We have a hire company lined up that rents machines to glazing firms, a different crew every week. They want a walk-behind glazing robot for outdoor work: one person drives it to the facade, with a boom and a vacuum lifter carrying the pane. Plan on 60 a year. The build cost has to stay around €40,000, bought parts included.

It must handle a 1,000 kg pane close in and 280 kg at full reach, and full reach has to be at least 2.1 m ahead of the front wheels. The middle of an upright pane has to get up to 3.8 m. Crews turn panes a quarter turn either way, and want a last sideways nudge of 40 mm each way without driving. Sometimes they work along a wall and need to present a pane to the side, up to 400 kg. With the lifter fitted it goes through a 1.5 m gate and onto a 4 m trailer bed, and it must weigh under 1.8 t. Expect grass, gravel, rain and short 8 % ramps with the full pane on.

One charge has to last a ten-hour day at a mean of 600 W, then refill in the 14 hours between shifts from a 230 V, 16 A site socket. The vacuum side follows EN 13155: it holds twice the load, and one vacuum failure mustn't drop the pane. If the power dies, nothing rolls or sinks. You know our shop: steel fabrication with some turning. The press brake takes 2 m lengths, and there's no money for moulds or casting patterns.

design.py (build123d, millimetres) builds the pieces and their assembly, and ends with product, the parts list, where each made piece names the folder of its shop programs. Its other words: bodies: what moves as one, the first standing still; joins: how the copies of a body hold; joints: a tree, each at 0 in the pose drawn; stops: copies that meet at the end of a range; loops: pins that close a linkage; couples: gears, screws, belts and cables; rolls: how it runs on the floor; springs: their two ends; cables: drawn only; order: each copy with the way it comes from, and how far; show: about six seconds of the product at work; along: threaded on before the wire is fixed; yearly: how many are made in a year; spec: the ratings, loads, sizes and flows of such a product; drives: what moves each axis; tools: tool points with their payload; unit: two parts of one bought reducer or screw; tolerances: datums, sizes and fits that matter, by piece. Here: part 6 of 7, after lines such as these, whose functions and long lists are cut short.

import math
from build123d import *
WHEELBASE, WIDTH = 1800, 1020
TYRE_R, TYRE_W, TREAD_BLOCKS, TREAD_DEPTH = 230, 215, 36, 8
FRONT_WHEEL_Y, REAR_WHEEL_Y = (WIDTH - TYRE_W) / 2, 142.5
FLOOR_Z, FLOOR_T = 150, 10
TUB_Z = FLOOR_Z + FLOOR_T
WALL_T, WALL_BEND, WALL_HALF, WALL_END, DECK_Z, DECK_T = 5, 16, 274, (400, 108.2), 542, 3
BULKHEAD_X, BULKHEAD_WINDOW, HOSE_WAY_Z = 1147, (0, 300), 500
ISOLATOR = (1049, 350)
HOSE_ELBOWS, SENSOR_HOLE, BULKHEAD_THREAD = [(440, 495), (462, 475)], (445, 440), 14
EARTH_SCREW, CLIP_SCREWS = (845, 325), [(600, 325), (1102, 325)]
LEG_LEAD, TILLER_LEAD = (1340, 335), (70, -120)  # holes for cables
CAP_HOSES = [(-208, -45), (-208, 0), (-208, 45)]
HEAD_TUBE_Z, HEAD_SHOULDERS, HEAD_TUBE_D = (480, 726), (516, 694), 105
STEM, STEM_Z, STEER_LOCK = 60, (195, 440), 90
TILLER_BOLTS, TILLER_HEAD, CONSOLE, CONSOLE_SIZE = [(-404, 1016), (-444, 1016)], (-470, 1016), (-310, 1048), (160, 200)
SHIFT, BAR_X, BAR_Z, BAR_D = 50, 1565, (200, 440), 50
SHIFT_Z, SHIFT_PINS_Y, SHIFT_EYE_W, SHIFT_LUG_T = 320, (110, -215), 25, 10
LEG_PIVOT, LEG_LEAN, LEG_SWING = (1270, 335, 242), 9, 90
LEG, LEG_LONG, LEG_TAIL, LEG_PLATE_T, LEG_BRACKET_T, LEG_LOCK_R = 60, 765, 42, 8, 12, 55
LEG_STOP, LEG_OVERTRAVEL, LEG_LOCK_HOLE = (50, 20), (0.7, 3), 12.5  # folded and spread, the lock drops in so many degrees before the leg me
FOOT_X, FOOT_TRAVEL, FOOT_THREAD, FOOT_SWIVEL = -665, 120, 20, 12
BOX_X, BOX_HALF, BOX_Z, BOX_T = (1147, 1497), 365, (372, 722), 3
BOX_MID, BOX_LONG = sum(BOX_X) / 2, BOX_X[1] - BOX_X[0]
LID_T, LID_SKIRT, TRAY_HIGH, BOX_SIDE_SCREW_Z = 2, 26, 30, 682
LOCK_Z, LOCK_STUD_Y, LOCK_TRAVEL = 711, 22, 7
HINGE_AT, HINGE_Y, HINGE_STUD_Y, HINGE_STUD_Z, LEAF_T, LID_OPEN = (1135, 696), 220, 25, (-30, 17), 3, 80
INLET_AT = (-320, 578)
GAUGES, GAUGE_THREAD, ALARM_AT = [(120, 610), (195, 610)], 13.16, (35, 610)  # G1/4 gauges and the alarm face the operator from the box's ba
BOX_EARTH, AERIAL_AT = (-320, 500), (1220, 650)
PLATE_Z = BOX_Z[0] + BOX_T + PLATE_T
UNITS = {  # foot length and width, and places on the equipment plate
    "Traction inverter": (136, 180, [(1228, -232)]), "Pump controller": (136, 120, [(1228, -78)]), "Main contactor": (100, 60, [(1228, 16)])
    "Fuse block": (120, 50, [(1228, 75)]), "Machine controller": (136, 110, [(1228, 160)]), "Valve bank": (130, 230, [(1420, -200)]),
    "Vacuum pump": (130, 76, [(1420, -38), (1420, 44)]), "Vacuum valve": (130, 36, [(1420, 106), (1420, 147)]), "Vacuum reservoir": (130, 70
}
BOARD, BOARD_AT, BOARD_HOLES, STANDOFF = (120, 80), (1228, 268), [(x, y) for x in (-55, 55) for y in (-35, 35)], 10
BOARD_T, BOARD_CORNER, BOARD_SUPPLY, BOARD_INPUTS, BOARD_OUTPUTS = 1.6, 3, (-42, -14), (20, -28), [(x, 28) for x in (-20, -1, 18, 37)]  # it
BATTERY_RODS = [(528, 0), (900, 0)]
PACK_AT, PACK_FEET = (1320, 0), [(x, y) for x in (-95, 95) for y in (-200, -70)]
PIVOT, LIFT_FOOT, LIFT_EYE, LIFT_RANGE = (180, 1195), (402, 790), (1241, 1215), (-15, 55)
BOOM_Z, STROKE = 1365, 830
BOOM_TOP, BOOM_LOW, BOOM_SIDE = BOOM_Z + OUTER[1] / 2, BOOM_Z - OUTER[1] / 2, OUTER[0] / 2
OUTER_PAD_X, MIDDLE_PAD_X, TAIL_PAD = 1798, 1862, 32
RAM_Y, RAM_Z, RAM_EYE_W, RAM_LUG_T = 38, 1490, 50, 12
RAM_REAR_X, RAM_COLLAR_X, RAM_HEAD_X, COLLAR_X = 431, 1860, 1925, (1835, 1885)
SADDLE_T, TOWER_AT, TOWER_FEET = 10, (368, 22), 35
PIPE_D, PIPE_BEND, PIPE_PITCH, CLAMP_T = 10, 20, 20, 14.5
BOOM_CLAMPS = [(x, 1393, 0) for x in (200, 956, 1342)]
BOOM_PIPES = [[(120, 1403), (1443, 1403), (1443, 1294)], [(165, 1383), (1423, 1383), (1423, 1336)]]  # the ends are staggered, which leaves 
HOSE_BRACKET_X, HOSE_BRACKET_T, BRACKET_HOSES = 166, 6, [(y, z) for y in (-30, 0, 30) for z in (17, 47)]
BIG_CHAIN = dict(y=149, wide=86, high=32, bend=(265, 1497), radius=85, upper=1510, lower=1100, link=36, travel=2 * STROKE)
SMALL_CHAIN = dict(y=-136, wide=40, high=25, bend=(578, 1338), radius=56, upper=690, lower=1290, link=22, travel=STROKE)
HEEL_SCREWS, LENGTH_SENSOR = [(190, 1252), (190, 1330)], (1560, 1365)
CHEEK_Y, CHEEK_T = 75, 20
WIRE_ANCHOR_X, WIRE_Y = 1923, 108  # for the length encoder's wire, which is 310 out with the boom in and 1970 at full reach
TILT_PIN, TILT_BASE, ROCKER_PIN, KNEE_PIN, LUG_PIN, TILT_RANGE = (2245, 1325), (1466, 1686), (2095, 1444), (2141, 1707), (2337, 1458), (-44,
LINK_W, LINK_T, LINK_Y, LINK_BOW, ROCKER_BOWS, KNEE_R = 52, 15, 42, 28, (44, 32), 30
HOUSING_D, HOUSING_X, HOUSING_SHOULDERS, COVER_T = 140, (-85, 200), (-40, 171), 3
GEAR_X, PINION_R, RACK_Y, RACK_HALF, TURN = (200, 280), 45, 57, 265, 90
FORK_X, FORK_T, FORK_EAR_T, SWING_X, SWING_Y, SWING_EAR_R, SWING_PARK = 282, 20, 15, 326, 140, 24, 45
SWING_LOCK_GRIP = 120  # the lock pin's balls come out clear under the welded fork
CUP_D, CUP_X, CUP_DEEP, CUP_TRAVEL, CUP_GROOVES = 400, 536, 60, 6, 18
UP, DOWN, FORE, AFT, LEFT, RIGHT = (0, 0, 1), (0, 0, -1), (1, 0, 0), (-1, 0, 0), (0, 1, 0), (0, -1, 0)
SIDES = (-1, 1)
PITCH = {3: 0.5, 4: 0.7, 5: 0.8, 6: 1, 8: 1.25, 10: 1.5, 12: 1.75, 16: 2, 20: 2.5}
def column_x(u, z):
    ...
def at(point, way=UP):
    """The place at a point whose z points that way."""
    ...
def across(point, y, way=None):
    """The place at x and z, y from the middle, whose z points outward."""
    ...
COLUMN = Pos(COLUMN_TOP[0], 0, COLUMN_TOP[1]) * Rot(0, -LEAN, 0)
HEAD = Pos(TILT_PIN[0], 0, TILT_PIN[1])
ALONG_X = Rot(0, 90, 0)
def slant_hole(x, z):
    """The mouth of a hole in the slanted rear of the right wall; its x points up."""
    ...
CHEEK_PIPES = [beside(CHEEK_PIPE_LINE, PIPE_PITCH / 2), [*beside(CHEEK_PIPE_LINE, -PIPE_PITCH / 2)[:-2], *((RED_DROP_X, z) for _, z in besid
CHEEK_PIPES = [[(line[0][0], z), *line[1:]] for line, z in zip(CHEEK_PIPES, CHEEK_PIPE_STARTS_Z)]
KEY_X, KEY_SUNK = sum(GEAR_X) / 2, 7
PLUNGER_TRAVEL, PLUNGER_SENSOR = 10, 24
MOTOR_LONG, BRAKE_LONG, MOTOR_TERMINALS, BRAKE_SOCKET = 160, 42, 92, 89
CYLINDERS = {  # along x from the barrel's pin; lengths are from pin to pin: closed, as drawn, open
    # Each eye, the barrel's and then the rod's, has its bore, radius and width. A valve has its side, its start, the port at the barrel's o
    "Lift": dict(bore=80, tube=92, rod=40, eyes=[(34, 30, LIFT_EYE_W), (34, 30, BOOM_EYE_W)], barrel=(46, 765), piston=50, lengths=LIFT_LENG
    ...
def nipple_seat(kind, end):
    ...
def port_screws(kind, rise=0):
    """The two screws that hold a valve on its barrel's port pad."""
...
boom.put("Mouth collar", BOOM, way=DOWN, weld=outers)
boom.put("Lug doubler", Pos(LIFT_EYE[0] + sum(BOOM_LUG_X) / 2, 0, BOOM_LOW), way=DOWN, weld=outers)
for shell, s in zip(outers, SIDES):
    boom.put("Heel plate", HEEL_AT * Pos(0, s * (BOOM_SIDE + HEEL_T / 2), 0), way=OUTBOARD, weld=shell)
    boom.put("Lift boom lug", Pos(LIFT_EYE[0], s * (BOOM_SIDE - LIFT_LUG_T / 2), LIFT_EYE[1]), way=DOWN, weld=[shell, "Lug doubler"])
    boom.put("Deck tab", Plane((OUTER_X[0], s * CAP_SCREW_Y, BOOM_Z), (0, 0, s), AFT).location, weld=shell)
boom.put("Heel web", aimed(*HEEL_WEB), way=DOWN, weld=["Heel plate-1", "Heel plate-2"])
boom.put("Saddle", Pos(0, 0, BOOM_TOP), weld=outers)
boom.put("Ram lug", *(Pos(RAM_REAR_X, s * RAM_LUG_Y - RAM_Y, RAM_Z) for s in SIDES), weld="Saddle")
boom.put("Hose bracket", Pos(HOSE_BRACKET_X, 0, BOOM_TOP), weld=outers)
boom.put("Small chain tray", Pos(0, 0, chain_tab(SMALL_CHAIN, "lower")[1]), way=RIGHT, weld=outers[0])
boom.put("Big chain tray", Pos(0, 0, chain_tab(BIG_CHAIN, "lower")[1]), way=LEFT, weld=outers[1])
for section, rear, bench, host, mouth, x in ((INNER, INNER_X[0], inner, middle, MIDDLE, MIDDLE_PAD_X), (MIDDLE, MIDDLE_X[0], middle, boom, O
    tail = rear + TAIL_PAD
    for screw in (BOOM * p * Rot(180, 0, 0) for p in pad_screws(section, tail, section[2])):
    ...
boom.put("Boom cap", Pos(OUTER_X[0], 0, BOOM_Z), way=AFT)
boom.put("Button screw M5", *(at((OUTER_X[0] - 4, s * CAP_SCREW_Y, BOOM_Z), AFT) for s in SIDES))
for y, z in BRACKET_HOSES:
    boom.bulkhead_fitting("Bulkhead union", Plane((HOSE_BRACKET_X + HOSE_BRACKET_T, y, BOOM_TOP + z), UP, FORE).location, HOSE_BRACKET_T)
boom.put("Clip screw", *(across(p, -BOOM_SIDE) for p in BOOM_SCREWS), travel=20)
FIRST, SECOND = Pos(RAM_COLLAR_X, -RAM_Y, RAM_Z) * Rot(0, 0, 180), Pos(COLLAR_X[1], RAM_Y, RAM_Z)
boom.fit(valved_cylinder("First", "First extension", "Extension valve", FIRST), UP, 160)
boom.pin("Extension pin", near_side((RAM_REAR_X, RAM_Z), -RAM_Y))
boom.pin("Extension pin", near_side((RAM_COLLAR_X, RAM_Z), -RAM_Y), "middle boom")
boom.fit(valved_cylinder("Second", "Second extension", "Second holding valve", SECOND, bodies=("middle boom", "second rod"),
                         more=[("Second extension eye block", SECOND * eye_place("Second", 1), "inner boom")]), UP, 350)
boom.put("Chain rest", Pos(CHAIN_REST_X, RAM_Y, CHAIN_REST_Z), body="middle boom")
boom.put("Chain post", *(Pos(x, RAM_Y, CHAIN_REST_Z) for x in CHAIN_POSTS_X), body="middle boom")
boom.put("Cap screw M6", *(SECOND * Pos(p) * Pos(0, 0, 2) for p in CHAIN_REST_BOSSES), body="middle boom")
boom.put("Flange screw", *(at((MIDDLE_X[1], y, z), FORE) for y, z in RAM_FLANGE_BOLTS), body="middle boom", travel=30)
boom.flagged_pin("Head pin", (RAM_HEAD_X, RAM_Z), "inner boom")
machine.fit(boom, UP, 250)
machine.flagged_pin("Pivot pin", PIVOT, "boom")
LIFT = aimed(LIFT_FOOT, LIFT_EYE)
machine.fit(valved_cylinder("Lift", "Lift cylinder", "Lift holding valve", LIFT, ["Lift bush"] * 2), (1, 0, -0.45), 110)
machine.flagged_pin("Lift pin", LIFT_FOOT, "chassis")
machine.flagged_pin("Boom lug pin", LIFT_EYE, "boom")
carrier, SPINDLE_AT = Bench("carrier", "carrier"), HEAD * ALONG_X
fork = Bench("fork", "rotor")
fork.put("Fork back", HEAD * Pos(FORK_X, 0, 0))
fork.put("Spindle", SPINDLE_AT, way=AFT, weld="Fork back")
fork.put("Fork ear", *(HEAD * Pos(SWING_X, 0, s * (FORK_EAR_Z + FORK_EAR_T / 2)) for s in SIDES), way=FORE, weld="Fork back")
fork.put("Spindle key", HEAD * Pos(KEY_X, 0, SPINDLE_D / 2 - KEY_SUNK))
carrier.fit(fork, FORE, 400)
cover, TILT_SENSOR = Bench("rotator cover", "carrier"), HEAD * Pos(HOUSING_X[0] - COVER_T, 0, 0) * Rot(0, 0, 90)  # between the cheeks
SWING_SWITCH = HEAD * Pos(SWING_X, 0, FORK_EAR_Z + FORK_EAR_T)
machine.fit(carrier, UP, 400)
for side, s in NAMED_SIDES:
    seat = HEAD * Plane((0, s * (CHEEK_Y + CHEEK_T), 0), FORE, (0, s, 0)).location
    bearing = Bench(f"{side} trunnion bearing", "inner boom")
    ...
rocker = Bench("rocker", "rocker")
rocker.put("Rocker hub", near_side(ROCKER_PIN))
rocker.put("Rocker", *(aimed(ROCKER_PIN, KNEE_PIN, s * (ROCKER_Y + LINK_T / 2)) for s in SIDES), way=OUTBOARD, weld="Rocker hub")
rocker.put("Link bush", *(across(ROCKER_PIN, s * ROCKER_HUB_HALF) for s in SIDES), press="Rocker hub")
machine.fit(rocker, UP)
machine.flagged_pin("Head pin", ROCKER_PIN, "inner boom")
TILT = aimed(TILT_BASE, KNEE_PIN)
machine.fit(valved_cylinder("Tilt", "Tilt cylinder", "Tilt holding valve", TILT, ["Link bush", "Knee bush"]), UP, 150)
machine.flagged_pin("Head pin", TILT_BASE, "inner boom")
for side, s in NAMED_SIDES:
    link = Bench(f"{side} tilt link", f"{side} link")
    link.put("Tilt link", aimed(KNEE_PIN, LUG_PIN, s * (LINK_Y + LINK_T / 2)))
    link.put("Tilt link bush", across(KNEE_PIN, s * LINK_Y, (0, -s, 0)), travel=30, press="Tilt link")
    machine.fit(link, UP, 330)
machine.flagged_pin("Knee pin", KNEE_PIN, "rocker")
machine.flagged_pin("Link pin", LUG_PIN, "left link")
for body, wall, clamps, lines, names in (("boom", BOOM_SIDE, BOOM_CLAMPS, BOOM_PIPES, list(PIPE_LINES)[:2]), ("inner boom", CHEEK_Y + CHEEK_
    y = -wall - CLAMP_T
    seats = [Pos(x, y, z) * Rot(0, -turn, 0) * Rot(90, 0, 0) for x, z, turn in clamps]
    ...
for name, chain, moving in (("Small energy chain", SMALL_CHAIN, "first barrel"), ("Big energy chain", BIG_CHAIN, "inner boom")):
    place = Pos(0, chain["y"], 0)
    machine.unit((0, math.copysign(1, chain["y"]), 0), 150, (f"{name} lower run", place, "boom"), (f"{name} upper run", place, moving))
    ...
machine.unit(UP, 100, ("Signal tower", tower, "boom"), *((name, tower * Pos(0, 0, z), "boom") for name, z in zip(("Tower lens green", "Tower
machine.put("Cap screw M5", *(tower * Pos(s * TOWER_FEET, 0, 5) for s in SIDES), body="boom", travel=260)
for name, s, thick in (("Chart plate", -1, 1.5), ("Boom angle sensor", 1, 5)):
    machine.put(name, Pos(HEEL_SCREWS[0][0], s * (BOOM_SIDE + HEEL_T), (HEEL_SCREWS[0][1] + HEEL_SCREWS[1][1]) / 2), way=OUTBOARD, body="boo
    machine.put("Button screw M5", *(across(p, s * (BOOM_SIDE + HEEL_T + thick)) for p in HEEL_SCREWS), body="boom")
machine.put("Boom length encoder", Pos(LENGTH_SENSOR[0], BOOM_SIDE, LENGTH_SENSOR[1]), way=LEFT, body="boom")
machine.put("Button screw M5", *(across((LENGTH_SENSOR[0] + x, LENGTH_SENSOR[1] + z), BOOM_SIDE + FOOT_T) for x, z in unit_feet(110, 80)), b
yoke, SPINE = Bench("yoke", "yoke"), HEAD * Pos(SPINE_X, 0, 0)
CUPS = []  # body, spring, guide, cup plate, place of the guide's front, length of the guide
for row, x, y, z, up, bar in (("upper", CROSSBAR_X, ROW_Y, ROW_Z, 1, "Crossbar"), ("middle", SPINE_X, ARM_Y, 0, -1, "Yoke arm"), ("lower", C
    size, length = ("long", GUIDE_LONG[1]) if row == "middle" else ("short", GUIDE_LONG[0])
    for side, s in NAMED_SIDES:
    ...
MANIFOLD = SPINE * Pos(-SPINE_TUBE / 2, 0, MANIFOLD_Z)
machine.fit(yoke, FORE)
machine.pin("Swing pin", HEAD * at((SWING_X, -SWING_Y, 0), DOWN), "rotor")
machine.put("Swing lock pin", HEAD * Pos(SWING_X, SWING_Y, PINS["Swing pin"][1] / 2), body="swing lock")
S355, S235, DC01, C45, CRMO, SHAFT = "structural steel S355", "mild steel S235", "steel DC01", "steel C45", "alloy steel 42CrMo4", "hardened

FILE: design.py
STAINLESS, SPRING, NYLON, PLASTIC, RUBBER, FOAM, ALUMINIUM, FR4 = "stainless steel 304", "stainless spring steel 301", "PA6", "PP", "rubber EPDM", "foam", "aluminium 5052-H32", "FR4"
ORANGE, RED, GREY, ZINC, BLACK = "#f89c1c paint", "#cc0f2b paint", "#aeb0b4 paint", "zinc steel", "black plastic"
WHEEL = "pneumatic wheel 18 x 8.50-8, 10 ply, turf tread, 4 x 100, for 1250 kg at creep speed and 5 bar"
TRANSAXLE = "electric transaxle 380 N m for 2500 kg, gearbox 50:1 with differential, 24 V 2500 W AC motor with encoder and 25 N m spring brake"
LIFT_CYLINDER = "hydraulic cylinder 80/40 x 516, 250 bar, with port pad"
TILT_CYLINDER = "hydraulic cylinder 75/30 x 370, 250 bar, with port pad"
SHIFT_RAM = "hydraulic cylinder 40/25 x 100, eye ends for 20 mm pins, 180 bar"
FIRST_RAM = "hydraulic cylinder 50/36 x 830, eye ends, 250 bar, with port pad"
SECOND_RAM = "hydraulic cylinder 50/30 x 830, front flange, slotted eye with sliding block, 250 bar, with port pad"
ROTATOR = "hydraulic rack and pinion rotary actuator, bore 55, 180 degrees, 2050 N m at 200 bar, with port pad"
PLUNGER = "spring index plunger M20x1.5, pin 12, travel 10, with position sensor 24 V"
FOOT, STOP_STATION = "swivel levelling foot M20 x 220, base 78", "emergency stop station 24 V, 40 mm latching head, 2 NC, IP66, with M20 gland"
LID_HINGE, LID_LOCK = "offset torque hinge 80 wide, 10 N m, with stop", "keyed push lock, bolt 8, travel 7"
CUP = "vacuum suction cup 400 mm, ribbed, for glass, 7500 N at 0.6 bar"
GAUGE = "back-entry pressure gauge 63, vacuum -1 to 0 bar, G1/4, with red and green fields"
INLET, ISOLATOR_SWITCH, TOWER = "CEE wall inlet 230 V 16 A, IP44", "battery isolator switch 24 V 500 A, with key", "signal tower 24 V, three LED lamps and buzzer"
BIG_LINKS, SMALL_LINKS = "energy chain 86 x 32, inside 74 x 24, R85, with end brackets", "energy chain 40 x 25, inside 30 x 19, R56, with end brackets"
TILLER_UNIT = "tiller head 24 V with butterfly throttle and belly button"
RADIO = "cordless radio control console with its own battery, joysticks, display and emergency stop button"


def made(name, material, finish, **more):
    return {name: {"folder": name.lower().replace(" ", "_"), "material": material, "finish": finish, **more}}


def bought(name, sold_as, material, finish, grams, **more):
    return {name: {"bought": sold_as, "material": material, "finish": finish, "grams": grams, **more}}


def thread(d, start, end, male=False, pitch=None):
    return {"male": male, "d": d, "pitch": pitch or PITCH[d], "from": list(start), "to": list(end)}


def port_threads(kind):
    return [thread(6, spot(p), spot(p, z=-12)) for p in port_screws(kind)]


def nipple_threads(kind, end):
    return [thread(6, spot(nipple_seat(kind, end)), spot(nipple_seat(kind, end), z=-8))]


def spot(place, x=0, y=0, z=0):
    return [round(v, 3) for v in (place * Pos(x, y, z)).position]


def joint(name, kind, on, moves, place, limits=None, **more):
    """A joint along the z of a place."""
    return {"name": name, "type": kind, "on": on, "moves": moves, "at": spot(place), "axis": axis_of(place), **({"range": list(limits)} if limits else {}), **more}


def stops(name, limits, *pairs):
    return [{"joint": name, "at": limit, "between": list(between)} for limit, between in zip(limits, pairs * 2)]


def stroke(kind):
    closed, drawn, opened = CYLINDERS[kind]["lengths"]
    return closed - drawn, opened - drawn


def drive(name, fixed, moving, rated, peak, speed):
    """The brake is the motor's spring brake, an actuator's holding valve, or the shift valve's closed centre."""
    return {"joint": name, "by": [fixed, moving], "rated": rated, "peak": peak, "speed": speed, "brake": True}


JOINTS = [
    joint("side shift", "slide", "chassis", "cradle", at((BAR_X, 0, BAR_Z[0]), LEFT), (-SHIFT, SHIFT)),
    joint("shift barrel", "hinge", "chassis", "shift barrel", Pos(BAR_X, SHIFT_PINS_Y[0], SHIFT_Z)),
    joint("shift rod", "slide", "shift barrel", "shift rod", SHIFT_CYLINDER * Pos(200, 0, 0) * ALONG_X, (-SHIFT, SHIFT)),
    joint("steering", "hinge", "chassis", "steering", Pos(0, 0, HEAD_SHOULDERS[0]), (-STEER_LOCK, STEER_LOCK), holds_by="hand"),
    joint("lift", "hinge", "chassis", "boom", near_side(PIVOT), LIFT_RANGE),
    joint("lift barrel", "hinge", "chassis", "lift barrel", near_side(LIFT_FOOT)),
    joint("lift rod", "slide", "lift barrel", "lift rod", LIFT * Pos(700, 0, 0) * ALONG_X, stroke("Lift")),
    joint("extension 1", "slide", "boom", "middle boom", at((OUTER_PAD_X, 0, BOOM_Z), FORE), (0, STROKE)),
    joint("first barrel", "hinge", "middle boom", "first barrel", near_side((RAM_COLLAR_X, RAM_Z), -RAM_Y)),
    joint("first rod", "slide", "first barrel", "first rod", FIRST * Pos(1370, 0, 0) * ALONG_X, (0, STROKE)),
    joint("extension 2", "slide", "middle boom", "inner boom", at((MIDDLE_PAD_X, 0, BOOM_Z), FORE), (0, STROKE)),
    joint("second rod", "slide", "middle boom", "second rod", SECOND * Pos(-30, 0, 0) * ALONG_X, (0, STROKE)),
    joint("tilt", "hinge", "inner boom", "carrier", across(TILT_PIN, 0, LEFT), TILT_RANGE),
    joint("rocker", "hinge", "inner boom", "rocker", across(ROCKER_PIN, 0, LEFT)),
    *(joint(f"{side} link", "hinge", "rocker", f"{side} link", across(KNEE_PIN, s * (LINK_Y + LINK_T / 2), LEFT)) for side, s in NAMED_SIDES),
    joint("tilt barrel", "hinge", "inner boom", "tilt barrel", across(TILT_BASE, 0, LEFT)),
    joint("tilt rod", "slide", "tilt barrel", "tilt rod", TILT * Pos(440, 0, 0) * ALONG_X, stroke("Tilt")),
    joint("rotation", "hinge", "carrier", "rotor", HEAD * Pos(HOUSING_SHOULDERS[1], 0, 0) * ALONG_X, (-TURN, TURN)),
    joint("rack", "slide", "carrier", "rack", HEAD * Pos(KEY_X, RACK_Y, 0), (-RACK_TRAVEL, RACK_TRAVEL)),
    joint("swing lock", "slide", "rotor", "swing lock", HEAD * Pos(SWING_X, SWING_Y, 0), (0, SWING_LOCK_GRIP + 15), loose=True),  # its balls hold it in until the button is pressed
    joint("yoke swing", "hinge", "rotor", "yoke", HEAD * at((SWING_X, -SWING_Y, 0), DOWN), (0, 90), holds_by=["Swing lock pin-1", "Hub ear-2"]),  # one way; the other about the other pin
    joint("lid", "hinge", "chassis", "lid", near_side(HINGE_AT), (0, LID_OPEN), after={"lid lock": LOCK_TRAVEL}, holds_by=["Lid hinge base-1", "Lid hinge leaf-1"]),
    joint("lid lock", "slide", "lid", "lid lock", LOCK, (0, LOCK_TRAVEL), holds_by=["Lid lock body-1", "Lid lock bolt-1"]),
]
STOPS = [
    *stops("side shift", (-SHIFT, SHIFT), ("Shift cylinder barrel-1", "Shift cylinder rod-1")),
    *stops("steering", (-STEER_LOCK, STEER_LOCK), ("Steering finger-1", "Steering stop pin-2"), ("Steering finger-1", "Steering stop pin-1")),
    *stops("extension 1", (0, STROKE), ("First extension barrel-1", "First extension rod-1")),
    *stops("extension 2", (0, STROKE), ("Second extension barrel-1", "Second extension rod-1")),
    *stops("lift", LIFT_RANGE, ("Lift cylinder barrel-1", "Lift cylinder rod-1")),
    *stops("tilt", TILT_RANGE, ("Tilt cylinder barrel-1", "Tilt cylinder rod-1")),
    *stops("rotation", (-TURN, TURN), ("Rotator body-1", "Rotator rack-1")),
    *stops("yoke swing", (0, 90), ("Hub ear-2", "Fork back-1")),
    *stops("lid", (0, LID_OPEN), ("Lid gasket-1", "Box front-1"), ("Lid hinge base-1", "Lid hinge leaf-1")),
    *stops("lid lock", (0, LOCK_TRAVEL), ("Lid lock body-1", "Lid lock bolt-1")),
]
LEG_RANGE = (-LEG_OVERTRAVEL[0], LEG_SWING + LEG_OVERTRAVEL[1])

for n, (side, s) in enumerate(NAMED_SIDES, 1):
    leg, lock, turns = f"{side} leg", f"{side} leg lock", 360 * FOOT_TRAVEL / PITCH[FOOT_THREAD]
    JOINTS += [
        joint(f"{side} front wheel", "hinge", "cradle", f"{side} front wheel", at((WHEELBASE, s * 380, TYRE_R), LEFT)),
        joint(f"{side} rear wheel", "hinge", "steering", f"{side} rear wheel", at((0, s * REAR_WHEEL_Y, TYRE_R), LEFT)),
        joint(lock, "slide", "chassis", lock, PLACES["Leg lock body"][n - 1], (0, PLUNGER_TRAVEL), holds_by=[f"Leg lock body-{n}", f"Leg lock plunger-{n}"]),
        joint(leg, "hinge", "chassis", leg, handed(s, 0, 0), LEG_RANGE, after={lock: PLUNGER_TRAVEL}, holds_by=[f"Leg lock plunger-{n}", f"Leg quadrant-{2 * n}"]),
        joint(f"{side} roller", "hinge", leg, f"{side} roller", leg_place(s) * at((-LEG_LONG - 45, 0, 0), AFT)),
        joint(f"{side} foot", "screw", leg, f"{side} foot", leg_place(s) * at((FOOT_X, 0, -LEG / 2), DOWN), (0, turns), pitch=PITCH[FOOT_THREAD]),
        joint(f"{side} foot base", "ball", f"{side} foot", f"{side} foot base", PLACES["Foot base"][n - 1], (-FOOT_SWIVEL, FOOT_SWIVEL), slack=True),
    ]
    STOPS += [*stops(lock, (0, PLUNGER_TRAVEL), (f"Leg lock body-{n}", f"Leg lock plunger-{n}")), *stops(leg, LEG_RANGE, (f"Leg tube-{n}", f"Leg stop-{n}")),
              *stops(f"{side} foot", (turns,), (f"Foot knob-{n}", f"Leg tube-{n}"))]
for n, (body, spring, guide, plate, front, length) in enumerate(CUPS, 1):
    JOINTS.append(joint(body, "slide", "yoke", body, front, (-CUP_TRAVEL, 0)))
    STOPS += stops(body, (-CUP_TRAVEL, 0), (plate, guide), (f"Stem fitting-{n}", guide))


def stations(body, points, ways):
    return [[body, [round(v, 1) for v in point], [round(v, 4) for v in way.normalized()]] for point, way in zip(points, ways)]


def laid(body, radius, *corners):
    """A run that is tied down: straight from corner to corner, with bends of one radius where there is room."""
    corners = [Vector(c) for c in corners]
    legs = [b - a for a, b in zip(corners, corners[1:])]
    wanted = [0, *(radius * math.tan(math.radians(a.get_angle(b)) / 2) for a, b in zip(legs, legs[1:])), 0]
    shares = [min(1, (leg.length - 2) / (a + b)) for leg, a, b in zip(legs, wanted, wanted[1:])]
    points, ways = [corners[0]], [legs[0]]
    for k in range(1, len(legs)):
        setback = wanted[k] * min(shares[k - 1:k + 1])
        points += [corners[k] - legs[k - 1].normalized() * setback, corners[k] + legs[k].normalized() * setback]
        ways += legs[k - 1:k + 1]
    return stations(body, [*points, corners[-1]], [*ways, legs[-1]])


def hung(body, first, points, last):
    """A free run through points; first and last are its directions at the ends."""
    points = [Vector(p) for p in points]
    between = [(b - a).normalized() + (c - b).normalized() for a, b, c in zip(points, points[1:], points[2:])]
    return stations(body, points, [Vector(first), *between, Vector(last)])


def port(body, point, way):
    return stations(body, [Vector(point)], [Vector(way)])


def cable(d, finish, *runs):
    return {"d": d, "finish": finish, "through": [station for run in runs for station in run]}


def fixed(d, finish, *corners, body="chassis"):
    return cable(d, finish, laid(body, 4 * d, *corners))


def jumper(d, finish, start, end, high, body="chassis"):
    """A lead from the top of one terminal to the top of another."""
    return fixed(d, finish, start, (*start[:2], high), (*end[:2], high), end, body=body)


def terminal(name, x, y=0, rise=12, number=0):
    """A stud, plug or port on top of a unit in the box."""
    at_x, at_y = UNITS[name][2][number]
    return at_x + x, at_y + y, PLATE_Z + UNIT_HIGH[name] + rise


def board_plug(x, y):
    return BOARD_AT[0] + x, BOARD_AT[1] + y, PLATE_Z + STANDOFF + BOARD_T + 10.5


def battery_post(number, pole):
    """The first two batteries carry their strings' fuses."""
    return tuple(spot(PLACES["Battery"][number] * Pos(BATTERY_TERMINALS[pole > 0]), z=TERMINAL_FUSE_HIGH * (number < 2 and pole > 0)))


def up_column(d, finish, bundle, *start):
    """From the box over the batteries, up the column, through a ferrule in its cap and round the pivot to the boom."""
    (u, y), (lane, loop) = CAP_HOSES[bundle], BUNDLES[bundle]
    inside = [(1100, lane, HOSE_WAY_Z + 10), (520, y, HOSE_WAY_Z + 10), (column_x(u, HOSE_WAY_Z), y, HOSE_WAY_Z), spot(COLUMN, u, y, 66)]
    return cable(d, finish, laid("chassis", 100, *start, *inside), hung("chassis", COLUMN_UP, [(70, y * 1.3, 1090), (5, y * 1.3, 1180)], (-0.6, 0, 1)), hung("boom", UP, loop, FORE))


HOSE, SLEEVED, RED_LEAD, BLUE_HOSE, RED_HOSE, GREY_LEAD = "black rubber", "#232428 plastic", "red plastic", "#1565c0 plastic", "#d81e3c plastic", "grey plastic"
BANK_X, PLUS, MINUS = UNITS["Valve bank"][2][0][0] - 49, 1, -1
CAN_PLUG, INVERTER_PLUG = (terminal(name, -28, rise=14) for name in ("Machine controller", "Traction inverter"))
FUSE_IN, ALARM_FUSE, RETURN = terminal("Fuse block", -20), terminal("Fuse block", 35, 12, 0), terminal("Pump controller", 25, 20, 10)
CHAIN_Y, BOOM_PIPE_Y, CHEEK_PIPE_Y = BIG_CHAIN["y"], -BOOM_SIDE - CLAMP_T, -CHEEK_Y - CHEEK_T - CLAMP_T
BIG_IN, BIG_OUT = ((BIG_CHAIN[run], BIG_CHAIN["bend"][1] + s * BIG_CHAIN["radius"]) for run, s in (("lower", -1), ("upper", 1)))
SMALL_IN, SMALL_OUT = ((SMALL_CHAIN[run], SMALL_CHAIN["bend"][1] + s * SMALL_CHAIN["radius"]) for run, s in (("lower", -1), ("upper", 1)))
SLEEVE_END_X, UNION_X = HOSE_BRACKET_X - 75, [HOSE_BRACKET_X + HOSE_BRACKET_T + end for end in UNION_ENDS]
BUNDLES = [  # lane over the batteries, and loop on the boom
    (-116, [(-28, -75, 1270), (18, -95, 1364), (BOOM_PIPES[0][0][0] - 45, BOOM_PIPE_Y - 2, BOOM_CLAMPS[0][1])]),
    (-40, [(-36, -10, 1310), (-14, -15, 1430), (44, -15, 1480), (SLEEVE_END_X, -15, BOOM_TOP + 32)]),
    (120, [(-34, 45, 1310), (-12, 26, 1430), (44, 16, 1480), (SLEEVE_END_X, 15, BOOM_TOP + 32)])]
EARTH_LEAD, CHEEK_HOSE_Y = "#9bbf2a plastic", CHEEK_Y + CHEEK_T + 7
HEAD_HOSES, CHAIN_LANES = (BLUE_HOSE, RED_HOSE, HOSE, HOSE, HOSE, HOSE), [CHAIN_Y + 10.5 * k for k in range(-3, 4)]  # vacuum, tilt, rotation; the last lane is the head's harness

# Supply: four 12 V 170 Ah blocks, two in series and two such strings in parallel, give 24 V and 340 Ah at the 20 h rate.
#   The console shows their charge. At 80 % discharge the controller takes no new pane; one that is on the cups can still be set down, and the vacuum stays.
#   Power rail, 24 V 400 A in 70 mm2 cable with boots on its ends: a 200 A fuse on each string's plus post, isolator, 400 A fuse, main contactor, then the traction inverter (drive motor 130 A,
#     445 A at its peak; its brake and its encoder on one multicore) and the pump controller (power pack, 170 A), which waits while the drive takes more than 200 A.
#   Control rail, 24 V 15 A, from the fuse block: machine controller, which feeds the valve coils, the contactor's coil, radio receiver, telematics unit, tiller head, stop station, leg switches,
#     both vacuum sensors, and by the boom harness the signal tower, boom angle, length and tilt encoders, swing switch and the lift and tilt cylinders' pressure sensors.
#   Vacuum rail, 24 V 10 A, ahead of the contactor: driver board, two pumps of 2.5 A, each on a time-lag fuse of its own, two release valves of 0.33 A, and the vacuum alarm.
#   Vacuum watch (EN 13155): each circuit has a sensor and a gauge on the cups' side of its check valve. The controller starts a pump at 0.72 bar and stops it at 0.8, and blocks lifting and driving
#     until both circuits have 0.7. With a pane on, the alarm sounds and flashes under 0.7 in either circuit, or when its supply fails; it has its own switches and battery.
#     At 0.7 bar a cup slips at 4400 N: six hold 2.7 times the rated pane, and if one circuit is lost the worst cup of the other has 3940 N.
#   Mains, 230 V 16 A with earth: inlet to charger, which gives 30 A through a 40 A fuse and the isolator. Box and tub each have an earth screw.
#     The charger's inhibit contact lies in the main contactor's coil circuit at the controller: on mains nothing drives or pumps, and the brake stays shut (EN 1175).
#   Stop circuit, on two channels: the wired button on the tiller, the console's button, or a lost radio link. It cuts pump and valve coils, opens the contactor and lets the brake close, all at once:
#     0.4 m from full speed. Only at creep speed does the drive first ramp down, for 0.3 s on a hardware timer. The holding valves keep the boom, and the vacuum stays. The belly button reverses the drive.
#   Brake: 25 N m is 5430 N at the tyres. It holds 22 % with the rated pane, where the drive stalls at 21 %, and 35 % empty. If the supply fails at creep speed it stops a pane within 25 mm,
#     and on level ground the rear wheels lift by about 10 mm at most.
#   Limits: with a pane on the cups, or the boom out, the drive creeps at 0.3 m/s and gathers speed at 0.05 g. The inclinometer stops it going on into a slope over 25 % empty, 10 % with a pane,
#     or 3 % with a pane and the boom out.
#     A leg counts as out when its switch and its plunger's sensor, in series, both say so. Without the swing switch's signal the load limit is 400 kg,
#     and rotation is blocked, which keeps the swung yoke off the links and cheeks; the tilt then turns the pane in its plane.
#     From lift, length and tilt the controller keeps the cups off the tyres, and from tilt and its pressures it stops any move that raises the head's moment over 6000 N m; the spine yields at 9600 at its hub.
CABLES = [
    # Battery and power
    jumper(12, RED_LEAD, battery_post(2, PLUS), battery_post(0, MINUS), 490), jumper(12, RED_LEAD, battery_post(3, PLUS), battery_post(1, MINUS), 490),
    jumper(12, RED_LEAD, battery_post(1, PLUS), battery_post(0, PLUS), 506), jumper(12, HOSE, battery_post(2, MINUS), battery_post(3, MINUS), 492),
    fixed(16, RED_LEAD, battery_post(0, PLUS), (854, -120, 508), (930, -215, 500), (945, -185, 350), (ISOLATOR[0] - 10, -185, ISOLATOR[1]), (ISOLATOR[0] - 10, 48 - WALL_HALF, ISOLATOR[1])),
    fixed(16, RED_LEAD, (ISOLATOR[0] + 10, 48 - WALL_HALF, ISOLATOR[1]), (ISOLATOR[0] + 10, -185, ISOLATOR[1]), (1112, -170, 420), (1110, FUSE_IN[1], HOSE_WAY_Z), (*FUSE_IN[:2], HOSE_WAY_Z), FUSE_IN),
    jumper(16, RED_LEAD, terminal("Fuse block", 20), terminal("Main contactor", 20), 510),
    jumper(16, RED_LEAD, terminal("Main contactor", -20), terminal("Pump controller", 25, 40, 10), 512),
    jumper(16, RED_LEAD, terminal("Pump controller", 25, 40, 10), terminal("Traction inverter", 25, 40, 10), 500),
    fixed(16, HOSE, battery_post(3, MINUS), (941, -135, HOSE_WAY_Z), (*RETURN[:2], HOSE_WAY_Z), RETURN),
    jumper(16, HOSE, RETURN, terminal("Traction inverter", 25, 20, 10), 520),

    *(fixed(12, finish, stud, (*stud[:2], 492), (BOX_MID, stud[1], 492), (BOX_MID, stud[1], 317)) for y, finish in ((0, RED_LEAD), (-20, HOSE)) for stud in [terminal("Pump controller", 25, y, 10)]),
    *(cable(12, HOSE, laid("chassis", 48, stud, (*stud[:2], 498), (BOX_MID, -222 - 14 * k, 498), (BOX_MID, -222 - 14 * k, 340), (1462, -150 - 14 * k, 340), (1455, 13 * k - 13, 266), (1575, 13 * k - 13, 266)),
            hung("cradle", (0.2, 0.5, 1), [(1622, 50 + 25 * k, 325), spot(MOTOR, -MOTOR_TERMINALS, 0, 35 + 30 * k)], FORE)) for k in range(3) for stud in [terminal("Traction inverter", 25, -20 * k, 10)]),
    cable(7, GREY_LEAD, laid("chassis", 28, INVERTER_PLUG, (*INVERTER_PLUG[:2], 530), (BOX_MID, -200, 530), (BOX_MID, -200, 350), (1475, -110, 350), (1465, 0, 250), (1590, 0, 250)),
          hung("cradle", (0.3, 1, 0.5), [(1640, 150, 290), (1636, 205, 350), spot(MOTOR, -BRAKE_SOCKET, 0, MOTOR_LONG + 24)], FORE)),
    fixed(8, HOSE, (BOX_X[0], INLET_AT[0], INLET_AT[1]), (1190, INLET_AT[0], INLET_AT[1]), (1185, -185, HOSE_WAY_Z), (1113, -170, HOSE_WAY_Z), (1113, -80, 400), (1113, -80, 310)),
    fixed(4, EARTH_LEAD, (BOX_X[0], *INLET_AT), (1180, *INLET_AT), (1180, *BOX_EARTH), (BOX_X[0] + 12, *BOX_EARTH)),
    fixed(4, EARTH_LEAD, (BOX_X[0] + 12, *BOX_EARTH), (1176, *BOX_EARTH), (1176, -196, 490), (1110, -196, 490), (960, -240, 440), (905, -264.5, 370), (875, -264.5, EARTH_SCREW[1]), (EARTH_SCREW[0] + 4, -264.5, EARTH_SCREW[1])),
    fixed(6, RED_LEAD, (1113, 80, 310), (1113, 80, 486), (1193, 87, 486), terminal("Fuse block", -35, 12, 0)), jumper(6, HOSE, (1113, -40, 310), battery_post(3, MINUS), 478),
    fixed(4, GREY_LEAD, (1113, 50, 310), (1113, 50, 480), (1175, 60, 480), (*CAN_PLUG[:2], 480), CAN_PLUG),  # the charger's inhibit contact
    # Vacuum watch: the sensors' leads, hoses to the gauges and on to the alarm, and the alarm's supply
    *(jumper(4, GREY_LEAD, CAN_PLUG, terminal("Vacuum valve", 0, rise=0, number=n), 550 + 6 * n) for n in (0, 1)),
    *(fixed(6, finish, tap, (*tap[:2], z), (BOX_X[0] + 90, y, z), (BOX_X[0] + BOX_T + GAUGE_TEE, y, z))
      for n, (finish, (y, z)) in enumerate(zip((RED_HOSE, BLUE_HOSE), GAUGES)) for tap in [terminal("Vacuum valve", 40, rise=0, number=n)]),
    *(fixed(6, finish, (x, y, z - 16), (x, y, z - drop), (x + 24, ALARM_AT[0] + 40, z - drop), (x + 30, ALARM_AT[0] + 3.5 * s, z - 3), (BOX_X[0], ALARM_AT[0] + 3.5 * s, z - 3))
      for finish, (y, z), s, drop in zip((RED_HOSE, BLUE_HOSE), GAUGES, SIDES, (46, 56)) for x in [BOX_X[0] + BOX_T + GAUGE_TEE - 7]),
    fixed(5, GREY_LEAD, ALARM_FUSE, (*ALARM_FUSE[:2], ALARM_AT[1] + 4), (BOX_X[0] + 50, ALARM_AT[0], ALARM_AT[1] + 4), (BOX_X[0], ALARM_AT[0], ALARM_AT[1] + 4)),
    # Controls
    jumper(6, HOSE, RETURN, terminal("Fuse block", 35, -12, 0), 530),
    *(fixed(3, HOSE, (AERIAL_AT[0], BOX_HALF - 12, AERIAL_AT[1]), (AERIAL_AT[0], 320, AERIAL_AT[1]), (1240, y, 585), (BOX_MID - 4, s * (BOX_HALF - 23), 585), (BOX_MID - 4, s * (BOX_HALF - 23), BOX_SIDE_SCREW_Z - 72))
      for s, y in zip(SIDES, (-300, 320))),
    jumper(6, GREY_LEAD, terminal("Fuse block", 0, rise=0), CAN_PLUG, 470), jumper(6, GREY_LEAD, terminal("Fuse block", 35, rise=0), board_plug(*BOARD_SUPPLY), 476),
    *(jumper(6, GREY_LEAD, CAN_PLUG, end, high) for end, high in (
        (board_plug(*BOARD_INPUTS), 468), (terminal("Traction inverter", -28, 15, 14), 545), (terminal("Pump controller", -28, rise=14), 535),
        (terminal("Main contactor", 0, rise=0), 526), (terminal("Valve bank", -22, 84, 100), 580))),
    *(fixed(6, GREY_LEAD, CAN_PLUG, (*CAN_PLUG[:2], 565), (BOX_MID, s * (BOX_HALF - 23), 565), (BOX_MID, s * (BOX_HALF - 23), BOX_SIDE_SCREW_Z - 72)) for s in SIDES),
    *(fixed(5, GREY_LEAD, board_plug(*plug), (*board_plug(*plug)[:2], 520 + 6 * k), (1340, 110, 520 + 6 * k), (*end[:2], 520 + 6 * k), end) for k, (plug, end) in enumerate(zip(BOARD_OUTPUTS, (
        *(terminal("Vacuum pump", -40, rise=0, number=n) for n in (0, 1)), *(terminal("Vacuum valve", -40, rise=0, number=n) for n in (0, 1)))))),
    *(fixed(4, GREY_LEAD, CAN_PLUG, (*CAN_PLUG[:2], 480), (BOX_MID, s * 180, 480), (BOX_MID, s * 180, 362), (LEG_LEAD[0], s * 245, 356), (LEG_LEAD[0], s * 264, LEG_LEAD[1]), (LEG_LEAD[0], s * 305, LEG_LEAD[1]),
            spot(switch, z=46), spot(switch, z=SWITCH_HIGH)) for switch, s in zip(PLACES["Leg switch"], SIDES)),
    *(fixed(4, GREY_LEAD, spot(lock, PLUNGER_SENSOR, 0, 14), spot(lock, 57, 0, 14), spot(switch, 0, 0, 52), spot(switch, z=SWITCH_HIGH)) for lock, switch in zip(PLACES["Leg lock body"], PLACES["Leg switch"])),
    cable(7, HOSE, laid("chassis", 30, CAN_PLUG, (*CAN_PLUG[:2], HOSE_WAY_Z), (680, 150, HOSE_WAY_Z), (560, 75, HOSE_WAY_Z), (column_x(-200, HOSE_WAY_Z), 75, HOSE_WAY_Z), spot(COLUMN, -200, *TILLER_LEAD), spot(COLUMN, -255, *TILLER_LEAD)),
          hung("steering", (-1, -0.6, 0), [(10, 20, 868), (-70, 0, 812), (-160, 0, 812), (-290, 0, 1018), (-340, 0, 1022), (TILLER_HEAD[0] + 84, 0, 1022)], AFT)),
    cable(6, GREY_LEAD, laid("chassis", 30, CAN_PLUG, (*CAN_PLUG[:2], HOSE_WAY_Z - 8), (680, 150, HOSE_WAY_Z - 8), (560, 75, HOSE_WAY_Z - 8), (column_x(-200, HOSE_WAY_Z), 75, HOSE_WAY_Z), spot(COLUMN, -200, *TILLER_LEAD), spot(COLUMN, -255, *TILLER_LEAD)),
          hung("steering", (-1, -0.3, 0), [(10, 50, 868), (-70, 42, 815), (-160, 42, 815), (-225, 44, 900), (-245, 52, 975), spot(STATION_PLACE, *STATION_GLAND)], AFT)),
    # Oil and vacuum inside the chassis
    *(fixed(12, HOSE, (PACK_AT[0], y, TUB_Z + 160), (BOX_MID, y, 430), (BANK_X - 20, -100 + (y + 36), 430), (BANK_X, -100 + (y + 36), 430)) for y in (-28, -46)),
    *(cable(10, HOSE, laid("chassis", 40, (BANK_X, y, 425), (BOX_MID, y, 425), (BOX_MID, y, 335), (1450, y + 60, 335), (1450, s * 7, 238), (1625, s * 7, 238), (1650, end, SHIFT_Z), (BAR_X + 35, end, SHIFT_Z)))
      for y, end, s in ((-175, SHIFT_PINS_Y[0] - 174, -1), (-160, SHIFT_PINS_Y[0] - 46, 1))),
    *(jumper(8, finish, terminal(a, 20 - 45 * (a == "Vacuum pump"), rise=rise, number=n), terminal(b, x, rise=12 * (b == "Vacuum valve"), number=n), high + 10 * n)
      for n, finish in enumerate((RED_HOSE, BLUE_HOSE)) for a, rise, b, x, high in (("Vacuum pump", 0, "Vacuum valve", -20, 520), ("Vacuum valve", 12, "Vacuum reservoir", 0, 706))),
    # Lift hoses, and the three sleeved bundles that climb the column: extension hoses, head hoses, vacuum hoses with the boom harness
    *(fixed(12, HOSE, (BANK_X, lane, 440), (1325, lane, 440), (1315, lane, HOSE_WAY_Z + 14), (580, lane + 10, HOSE_WAY_Z + 14), spot(slant_hole(*elbow), z=-60), spot(slant_hole(*elbow), z=UNION_ENDS[0]))
      for elbow, lane in zip(HOSE_ELBOWS, (-150, -164))),
    *(cable(12, HOSE, laid("chassis", 48, spot(seat, *ELBOW_END), spot(seat, 95, 0, ELBOW_END[2]), (384 + 12 * k, -160 - 18 * k, 705), (398 + 6 * k, -120 - 18 * k, 772 + 14 * k)), port("lift barrel", spot(LIFT, 85 + 40 * k, -24, -75), LEFT))
      for k, seat in enumerate(PLACES["Bulkhead elbow"])),
    *(up_column(28, SLEEVED, k, start, (start[0] - 90, start[1], HOSE_WAY_Z + 10))
      for k, start in enumerate((terminal("Valve bank", -41, 42, 30), terminal("Valve bank", -41, 84, 30), terminal("Vacuum valve", -49, rise=-4)))),
    up_column(8, BLUE_HOSE, 2, terminal("Vacuum valve", -49, rise=-4, number=1), (1280, 130, HOSE_WAY_Z + 10)),  # these two join the third sleeve
    up_column(6, GREY_LEAD, 2, CAN_PLUG, (*CAN_PLUG[:2], HOSE_WAY_Z + 10)),
    cable(4, HOSE, laid("chassis", 24, CAN_PLUG, (*CAN_PLUG[:2], 485), (1170, -135, 485), (570, -140, 485), spot(slant_hole(*SENSOR_HOLE), z=-40), spot(slant_hole(*SENSOR_HOLE), z=40),
          (408, -190, 580), (390, -160, 690), (400, -115, 750)), port("lift barrel", spot(LIFT, 64, -24, -75), LEFT)),  # to the pressure sensors
    # Along the boom: from the hose bracket to the big chain, and from the pipes through the small chain to the extension valve
    *(fixed(9, finish, (SLEEVE_END_X, math.copysign(15, y or z - 32), BOOM_TOP + 32), (UNION_X[0] - 14, y, BOOM_TOP + z), (UNION_X[0], y, BOOM_TOP + z), body="boom") for (y, z), finish in zip(BRACKET_HOSES, HEAD_HOSES)),

    *(fixed(9, finish, (UNION_X[1], y, BOOM_TOP + z), (220, y, BOOM_TOP + z), (305, lane[0], BOOM_TOP + z), (390, *lane), (1130, *lane), (1215, CHAIN_LANES[k], 1480), (1240, CHAIN_LANES[k], BIG_IN[1]), (BIG_IN[0], CHAIN_LANES[k], BIG_IN[1]), body="boom")
      for k, ((y, z), lane, finish) in enumerate(zip(BRACKET_HOSES, ((65, 1451), (74, 1452), (75, 1441), (84, 1454), (85, 1443), (85, 1432)), HEAD_HOSES))),
    fixed(5, GREY_LEAD, (SLEEVE_END_X, 15, BOOM_TOP + 32), (140, 56, BOOM_TOP + 10), (200, 60, BOOM_TOP + 6), (390, 83, 1423), (1130, 83, 1423), (1215, CHAIN_LANES[6], 1470), (1240, CHAIN_LANES[6], BIG_IN[1]), (BIG_IN[0], CHAIN_LANES[6], BIG_IN[1]), body="boom"),
    *(fixed(11, HOSE, (BOOM_PIPES[0][0][0] - 45, BOOM_PIPE_Y - 2, BOOM_CLAMPS[0][1]), (x - 36, BOOM_PIPE_Y, z), (x - 28, BOOM_PIPE_Y, z), body="boom") for (x, z), *_ in BOOM_PIPES),
    *(fixed(11, HOSE, (line[-1][0] - 45, BOOM_PIPE_Y, line[-1][1] - 11), (1368, BOOM_PIPE_Y - 8, line[-1][1] - 11), (1325, SMALL_CHAIN["y"] + 7 * s, SMALL_IN[1] + 4), (SMALL_IN[0], SMALL_CHAIN["y"] + 7 * s, SMALL_IN[1] + 4), body="boom")
      for line, s in zip(BOOM_PIPES, SIDES)),
    *(fixed(11, HOSE, (SMALL_OUT[0], SMALL_CHAIN["y"] + 7 * s, SMALL_OUT[1] - 4), (800, SMALL_CHAIN["y"] + 7 * s, SMALL_OUT[1] - 4), (800, 18 * s - 120, 1448), (742, 18 * s - 120, 1448), body="first barrel") for s in SIDES),
    *(cable(9, HOSE, port("first barrel", (x, 14 - RAM_Y, RAM_Z + 52), LEFT), port("middle boom", (x, RAM_Y - 24, RAM_Z + 59), LEFT)) for x in (635, 670)),  # both ahead of the second cylinder's holding valve
    fixed(6, HOSE, (SLEEVE_END_X, -15, BOOM_TOP + 32), (140, -54, BOOM_TOP + 20), (260, -54, BOOM_TOP + 30), (TOWER_AT[0], -40, BOOM_TOP + 30), (TOWER_AT[0], TOWER_AT[1] - 15, BOOM_TOP + 30), body="boom"),
    fixed(5, GREY_LEAD, (SLEEVE_END_X, 15, BOOM_TOP + 32), (125, 60, BOOM_TOP + 10), (130, 104, 1390), (140, 104, 1291), (HEEL_SCREWS[0][0] - 22, 104, 1291), body="boom"),
    fixed(5, GREY_LEAD, (HEEL_SCREWS[0][0] + 22, 104, 1291), (480, 96, 1340), (1440, 84, 1340), (1470, 96, LENGTH_SENSOR[1]), (LENGTH_SENSOR[0] - 36, 96, LENGTH_SENSOR[1]), body="boom"),
    cable(1.5, "stainless steel", port("boom", (LENGTH_SENSOR[0] + 56, WIRE_Y, LENGTH_SENSOR[1]), FORE), port("inner boom", (WIRE_ANCHOR_X - 15, WIRE_Y, LENGTH_SENSOR[1]), FORE)),
    # The links of the energy chains that roll, with the lines inside them
    *(cable(chain["high"] - 4, SLEEVED, port("boom", (chain_run(chain, "lower")[0], y, z - r), AFT), port(bend, (x, y, z - r), AFT), port(bend, (x - r, y, z), UP), port(moving, (x, y, z + r), FORE))
      for chain, bend, moving in ((BIG_CHAIN, "middle boom", "inner boom"), (SMALL_CHAIN, "boom", "first barrel")) for (x, z), r in [(chain["bend"], chain["radius"])]
      for y in (chain["y"] + s * (chain["wide"] - chain["high"] + 4) / 2 for s in SIDES)),
    # From the big chain to the head
    *(fixed(9, finish, (BIG_OUT[0], CHAIN_LANES[k], BIG_OUT[1]), (1600 + 10 * k, CHAIN_LANES[k], BIG_OUT[1]), (1600 + 10 * k, -40, 1570), (line[0][0] + 30, CHEEK_PIPE_Y, line[0][1] - 75), (line[0][0], CHEEK_PIPE_Y, line[0][1] - 60), (line[0][0], CHEEK_PIPE_Y, line[0][1] - 28), body="inner boom")
      for k, (line, finish) in enumerate(zip(CHEEK_PIPES, (BLUE_HOSE, RED_HOSE)))),
    *(cable(9, HOSE, laid("inner boom", 36, (BIG_OUT[0], CHAIN_LANES[2 + k], BIG_OUT[1] + 8), (1600, CHAIN_LANES[2 + k], BIG_OUT[1] + 8), (1580 - 30 * k, CHAIN_Y, 1745), (1560 - 30 * k, 80, 1748)), port("tilt barrel", spot(TILT, 90 - 35 * k, 24, 72), RIGHT))
      for k in range(2)),
    cable(5, GREY_LEAD, laid("inner boom", 24, (BIG_OUT[0], CHAIN_LANES[6], BIG_OUT[1]), (1610, CHAIN_LANES[6], BIG_OUT[1]), (1600, CHAIN_Y + 12, 1760), (1580, 80, 1762)),
          port("tilt barrel", spot(TILT, 110, 24, 76), RIGHT)),  # to the tilt cylinder's pressure sensors
    cable(5, GREY_LEAD, laid("inner boom", 24, (2060, CHEEK_HOSE_Y, 1407), (2110, CHEEK_HOSE_Y + 10, 1407), (2110, CHEEK_HOSE_Y + 10, 1270)), hung("inner boom", DOWN, [(2112, 90, 1225), (2118, 58, 1250)], UP),
          port("carrier", spot(TILT_SENSOR, 22, 18), RIGHT)),  # the harness's branch to the tilt sensor
    *(cable(9, HOSE, laid("inner boom", 40, (BIG_OUT[0], CHAIN_LANES[4 + k], BIG_OUT[1]), (1700, CHAIN_LANES[4 + k], BIG_OUT[1]), (1955 + 12 * k, CHEEK_HOSE_Y, 1545), (1960 + 12 * k, CHEEK_HOSE_Y, 1385 + 12 * k), (2150 + 25 * k, CHEEK_HOSE_Y, 1385 + 12 * k), (2150 + 25 * k, CHEEK_HOSE_Y, 1260)),
            hung("inner boom", DOWN, [(2152 + 25 * k, 80, 1130), (2190 + 40 * k, 50 * s + 20, 1055 + 15 * k), (2225 + 35 * k, 25 * s, 1130)], UP), port("carrier", spot(HEAD, -40, 19 * s, -HOUSING_D / 2 - 60), UP))
      for k, s in enumerate(SIDES)),
    cable(26, SLEEVED, hung("carrier", (-1, 0.3, -0.6), [spot(HEAD, -72, 15, -92), (2128, 65, 1150), (2175, 70, 1050), (2270, 70, 951), (2365, 75, 922), (2422, 85, 975), spot(HEAD, 183, 88, -RACK_HALF), spot(HEAD, 183, 88, 110),
          spot(HEAD, 183, RACK_Y + 8, 150)], UP)),  # to the holding valve on the rack cylinder
    cable(5, GREY_LEAD, laid("inner boom", 30, (BIG_OUT[0], CHAIN_LANES[6], BIG_OUT[1]), (1700, CHAIN_LANES[6], BIG_OUT[1]), (1978, CHEEK_HOSE_Y, 1545), (1984, CHEEK_HOSE_Y, 1407), (2188, CHEEK_HOSE_Y, 1407), (2188, CHEEK_HOSE_Y, 1260)),
          hung("inner boom", DOWN, [(2195, 90, 1150), (2250, 70, 1100)], FORE), hung("carrier", UP, [spot(HEAD, 70, 45, -110), spot(HEAD, 120, 72, -52), spot(HEAD, 135, 84, 5), spot(HEAD, 150, 58, 66), spot(HEAD, 205, 0, 110)], (1, -0.3, 0.6)),
          hung("rotor", FORE, [spot(SWING_SWITCH, -35, -10, 95), spot(SWING_SWITCH, z=SWITCH_HIGH)], DOWN)),
    *(cable(12, finish, hung("inner boom", DOWN, [(line[-1][0], CHEEK_PIPE_Y, line[-1][1] - 55), *loop], (0.25, 0, 1)), hung("yoke", (0.6, 0.2, 1), [rise, spot(MANIFOLD, -40, y)], FORE))
      for line, finish, loop, rise, y in (
          (CHEEK_PIPES[0], BLUE_HOSE, [(2195, -110, 1050), (2267, -130, 969), (2335, -130, 1080)], (2420, -125, 1170), 10),
          (CHEEK_PIPES[1], RED_HOSE, [(2160, -110, 1085), (2243, -130, 1022), (2300, -130, 1140)], (2375, -135, 1235), -10))),
]
for (body, _, _, _, front, length), finish, way, first in zip(CUPS, (BLUE_HOSE, RED_HOSE, RED_HOSE, BLUE_HOSE, RED_HOSE, BLUE_HOSE), (
        [(2582, -130, 1198), (2576, -192, 1280), (2576, -190, 1438), (2538, -230, 1573), (2479, -290, 1705), (2470, -350, 1864), (2530, -390, 1998)],
        [(2590, -140, 1182), (2594, -200, 1275), (2591, -180, 1456), (2585, -120, 1647), (2560, 0, 1785), (2500, 270, 1950), (2560, 385, 2015)],
        [(2520, -60, 1110), (2440, -220, 1230), (2460, -420, 1280)],
        [(2570, 140, 1200), (2470, 300, 1250), (2470, 440, 1280)],
        [(2535, -110, 1075), (2461, -280, 929), (2445, -350, 758), (2515, -390, 650)],
        [(2545, 100, 1130), (2470, 130, 980), (2470, 220, 840), (2520, 365, 670)]),
        ((-16, -34, 9, RIGHT), (-16, -34, -9, RIGHT), (-19, 13, -34, DOWN), (-16, 34, 9, LEFT), (-19, -13, -34, DOWN), (-16, 34, -9, LEFT))):
    *run, end = hung("yoke", first[3], [spot(MANIFOLD, *first[:3]), *way, spot(front, z=-length - 30)], FORE)
    CABLES.append(cable(12, finish, run, [[body, *end[1:]]]))

product = {
    "name": "Outdoor glazing robot with vacuum lifter",
    "yearly": 60,
    "pieces": {
        **made("Tub floor", S355, ORANGE, threads=[*(thread(8, (*p, FLOOR_T), (*p, 0)) for p in BATTERY_RODS)]),
        **made("Tub sill", S355, ORANGE),
        **made("Tub wall left", S355, ORANGE),
        **made("Tub wall right", S355, ORANGE),
        **made("Front wall", S355, ORANGE),
        **made("Bulkhead", S355, ORANGE),
        **made("Box bearer", S355, ORANGE),
        **made("Bearer gusset", S355, ORANGE),
        **made("Deck tab", S355, ORANGE),
        **made("Roller guard", S355, ORANGE),
        **made("Column knee", S355, ORANGE),
        **made("Neck doubler", S355, ORANGE),
        **made("Tub brace", S355, ORANGE),
        **made("Column rib", S355, ORANGE),
        **made("Column shell left", S355, ORANGE),
        **made("Column shell right", S355, ORANGE),
        **made("Column back", S355, ORANGE),
        **made("Column cap", S355, ORANGE),
        **made("Post shell left", S355, ORANGE),
        **made("Post shell right", S355, ORANGE),
        **made("Post back", S355, ORANGE),
        **made("Column shoulder", S355, ORANGE),
        **made("Corner shoulder", S355, ORANGE),
        **made("Front shoulder", S355, ORANGE),
        **made("Rating plate", ALUMINIUM, "aluminium"),
        **made("Pivot boss", S355, ORANGE),
        **made("Lift foot lug", S355, ORANGE),
        **made("Rear deck", S355, ORANGE),
        **made("Steering deck", S355, ORANGE),
        **made("Tail plate", S355, ORANGE),
        **made("Toe plate", S355, ORANGE),
        **made("Lifting eye", S355, ORANGE),
        **made("Head tube", S355, ORANGE),
        **made("Steering stop pin", S355, ORANGE),
        **made("Weight peg", S355, ORANGE),
        **made("Counterweight", S235, RED),
        **made("Deck cover", S235, ORANGE),
        **made("Deck hatch", PLASTIC, "#3a3d42 plastic"),
        **made("Battery frame", RUBBER, "black rubber"),
        **made("Battery clamp", S235, ZINC),
        **made("Box shell", S235, ORANGE),
        **made("Box back", S235, ORANGE),
        **made("Box front", S235, ORANGE),
        **made("Box lid", DC01, ORANGE),
        **made("Lid gasket", FOAM, "black rubber"),
        **made("Lid tray", DC01, ORANGE),
        **made("Equipment plate", S235, ZINC),
        **made("Splash wall", S235, ZINC),
        **made("Window guard", RUBBER, "black rubber"),
        **made("Driver board", FR4, "green"),
        **made("Shift ear", S355, ORANGE),
        **made("Shift lug", S355, ORANGE),
        **made("Cradle lug", S355, ORANGE),
        **made("Cradle side", S355, ORANGE),
        **made("Cradle tie", S355, ORANGE),
        **made("Axle seat", S355, ORANGE),
        **made("Shift bar", SHAFT, "chrome"),
        **made("Nose spacer", S235, ORANGE),
        **made("Nose top", S235, ORANGE),
        **made("Nose side", S235, ORANGE),
        **made("Mudguard left", S235, ORANGE),
        **made("Mudguard right", S235, ORANGE),
        **made("Gearcase guard", S235, ORANGE),
        **made("Steering stem", S355, ORANGE),
        **made("Steering post", S355, ORANGE),
        **made("Steering finger", S355, ORANGE),
        **made("Stub axle", S355, ORANGE),
        **made("Rear hub", S355, ZINC),
        **made("Tiller hub", S355, ORANGE),
        **made("Tiller plate", S355, ORANGE),
        **made("Tiller web", S235, ORANGE),
        **made("Console cradle", S235, ORANGE),
        **made("Station pad", S235, ORANGE),
        **made("Leg bracket top", S355, ORANGE),
        **made("Leg bracket low", S355, ORANGE),
        **made("Leg stop", S355, ORANGE),
        **made("Leg tube", S355, ORANGE),
        **made("Leg quadrant", S355, ORANGE),
        **made("Leg cap", S355, ORANGE),
        **made("Foot pad", S355, ORANGE, threads=[thread(FOOT_THREAD, (0, 0, 0), (0, 0, -15))]),
        **made("Roller axle", S355, ORANGE),
        **made("Leg roller", NYLON, "white plastic"),
        **made("Outer shell left", S355, ORANGE),
        **made("Outer shell right", S355, ORANGE),
        **made("Middle shell", S355, ORANGE),
        **made("Tail frame", S355, ORANGE),
        **made("Inner boom", S355, ORANGE),
        **made("Mouth pad", NYLON, "white plastic"),
        **made("Tail pad", NYLON, "white plastic"),
        **made("Pad key", S355, ZINC),
        **made("Pad shim", STAINLESS, "stainless steel"),
        **made("Mouth collar", S355, ORANGE),
        **made("Boom cap", S355, ORANGE),
        **made("Heel plate", S355, ORANGE),
        **made("Chart plate", ALUMINIUM, "aluminium"),
        **made("Heel web", S355, ORANGE),
        **made("Lift boom lug", S355, ORANGE),
        **made("Lug doubler", S355, ORANGE),
        **made("Saddle", S355, ORANGE),
        **made("Ram lug", S355, ORANGE),
        **made("Hose bracket", S355, ORANGE),
        **made("Big chain tray", S235, ORANGE),
        **made("Small chain tray", S235, ORANGE),
        **made("Chain bracket", S235, ORANGE),
        **made("Chain rest", S235, "black paint"),
        **made("Chain post", S235, "black paint"),
        **made("Collar frame", S355, ORANGE),
        **made("Collar ear", S355, ORANGE),
        **made("Collar plate", S355, ORANGE),
        **made("Collar lug", S355, ORANGE),
        **made("Extension pipe upper", STAINLESS, "stainless steel"),
        **made("Extension pipe lower", STAINLESS, "stainless steel"),
        **made("Vacuum pipe blue", STAINLESS, "stainless steel"),
        **made("Vacuum pipe red", STAINLESS, "stainless steel"),
        **made("Cheek", S355, ORANGE),
        **made("Cheek packer", S355, ORANGE),
        **made("Wire anchor", S235, ORANGE),
        **made("Trunnion block", S355, ORANGE),
        **made("Rocker", S355, ORANGE),
        **made("Rocker hub", S355, ORANGE),
        **made("Tilt link", S355, ORANGE),
        **made("Rotator housing", S355, GREY),
        **made("Rotator cover", S235, GREY),
        **made("Trunnion", S355, GREY),
        **made("Carrier lug", S355, GREY),
        **made("Lug boss", S355, GREY),
        **made("Spindle", CRMO, ZINC),
        **made("Fork back", S355, ZINC),
        **made("Fork ear", S355, ZINC),
        **made("Hub ear", S355, ZINC),
        **made("Hub sleeve", S355, ZINC),
        **made("Short sleeve", S355, ZINC),
        **made("Spine", S355, ZINC),
        **made("Crossbar", S355, ZINC),
        **made("Yoke arm", S355, ZINC),
        **made("Holder sleeve", S355, ZINC),
        **made("Knob boss", S235, ZINC),
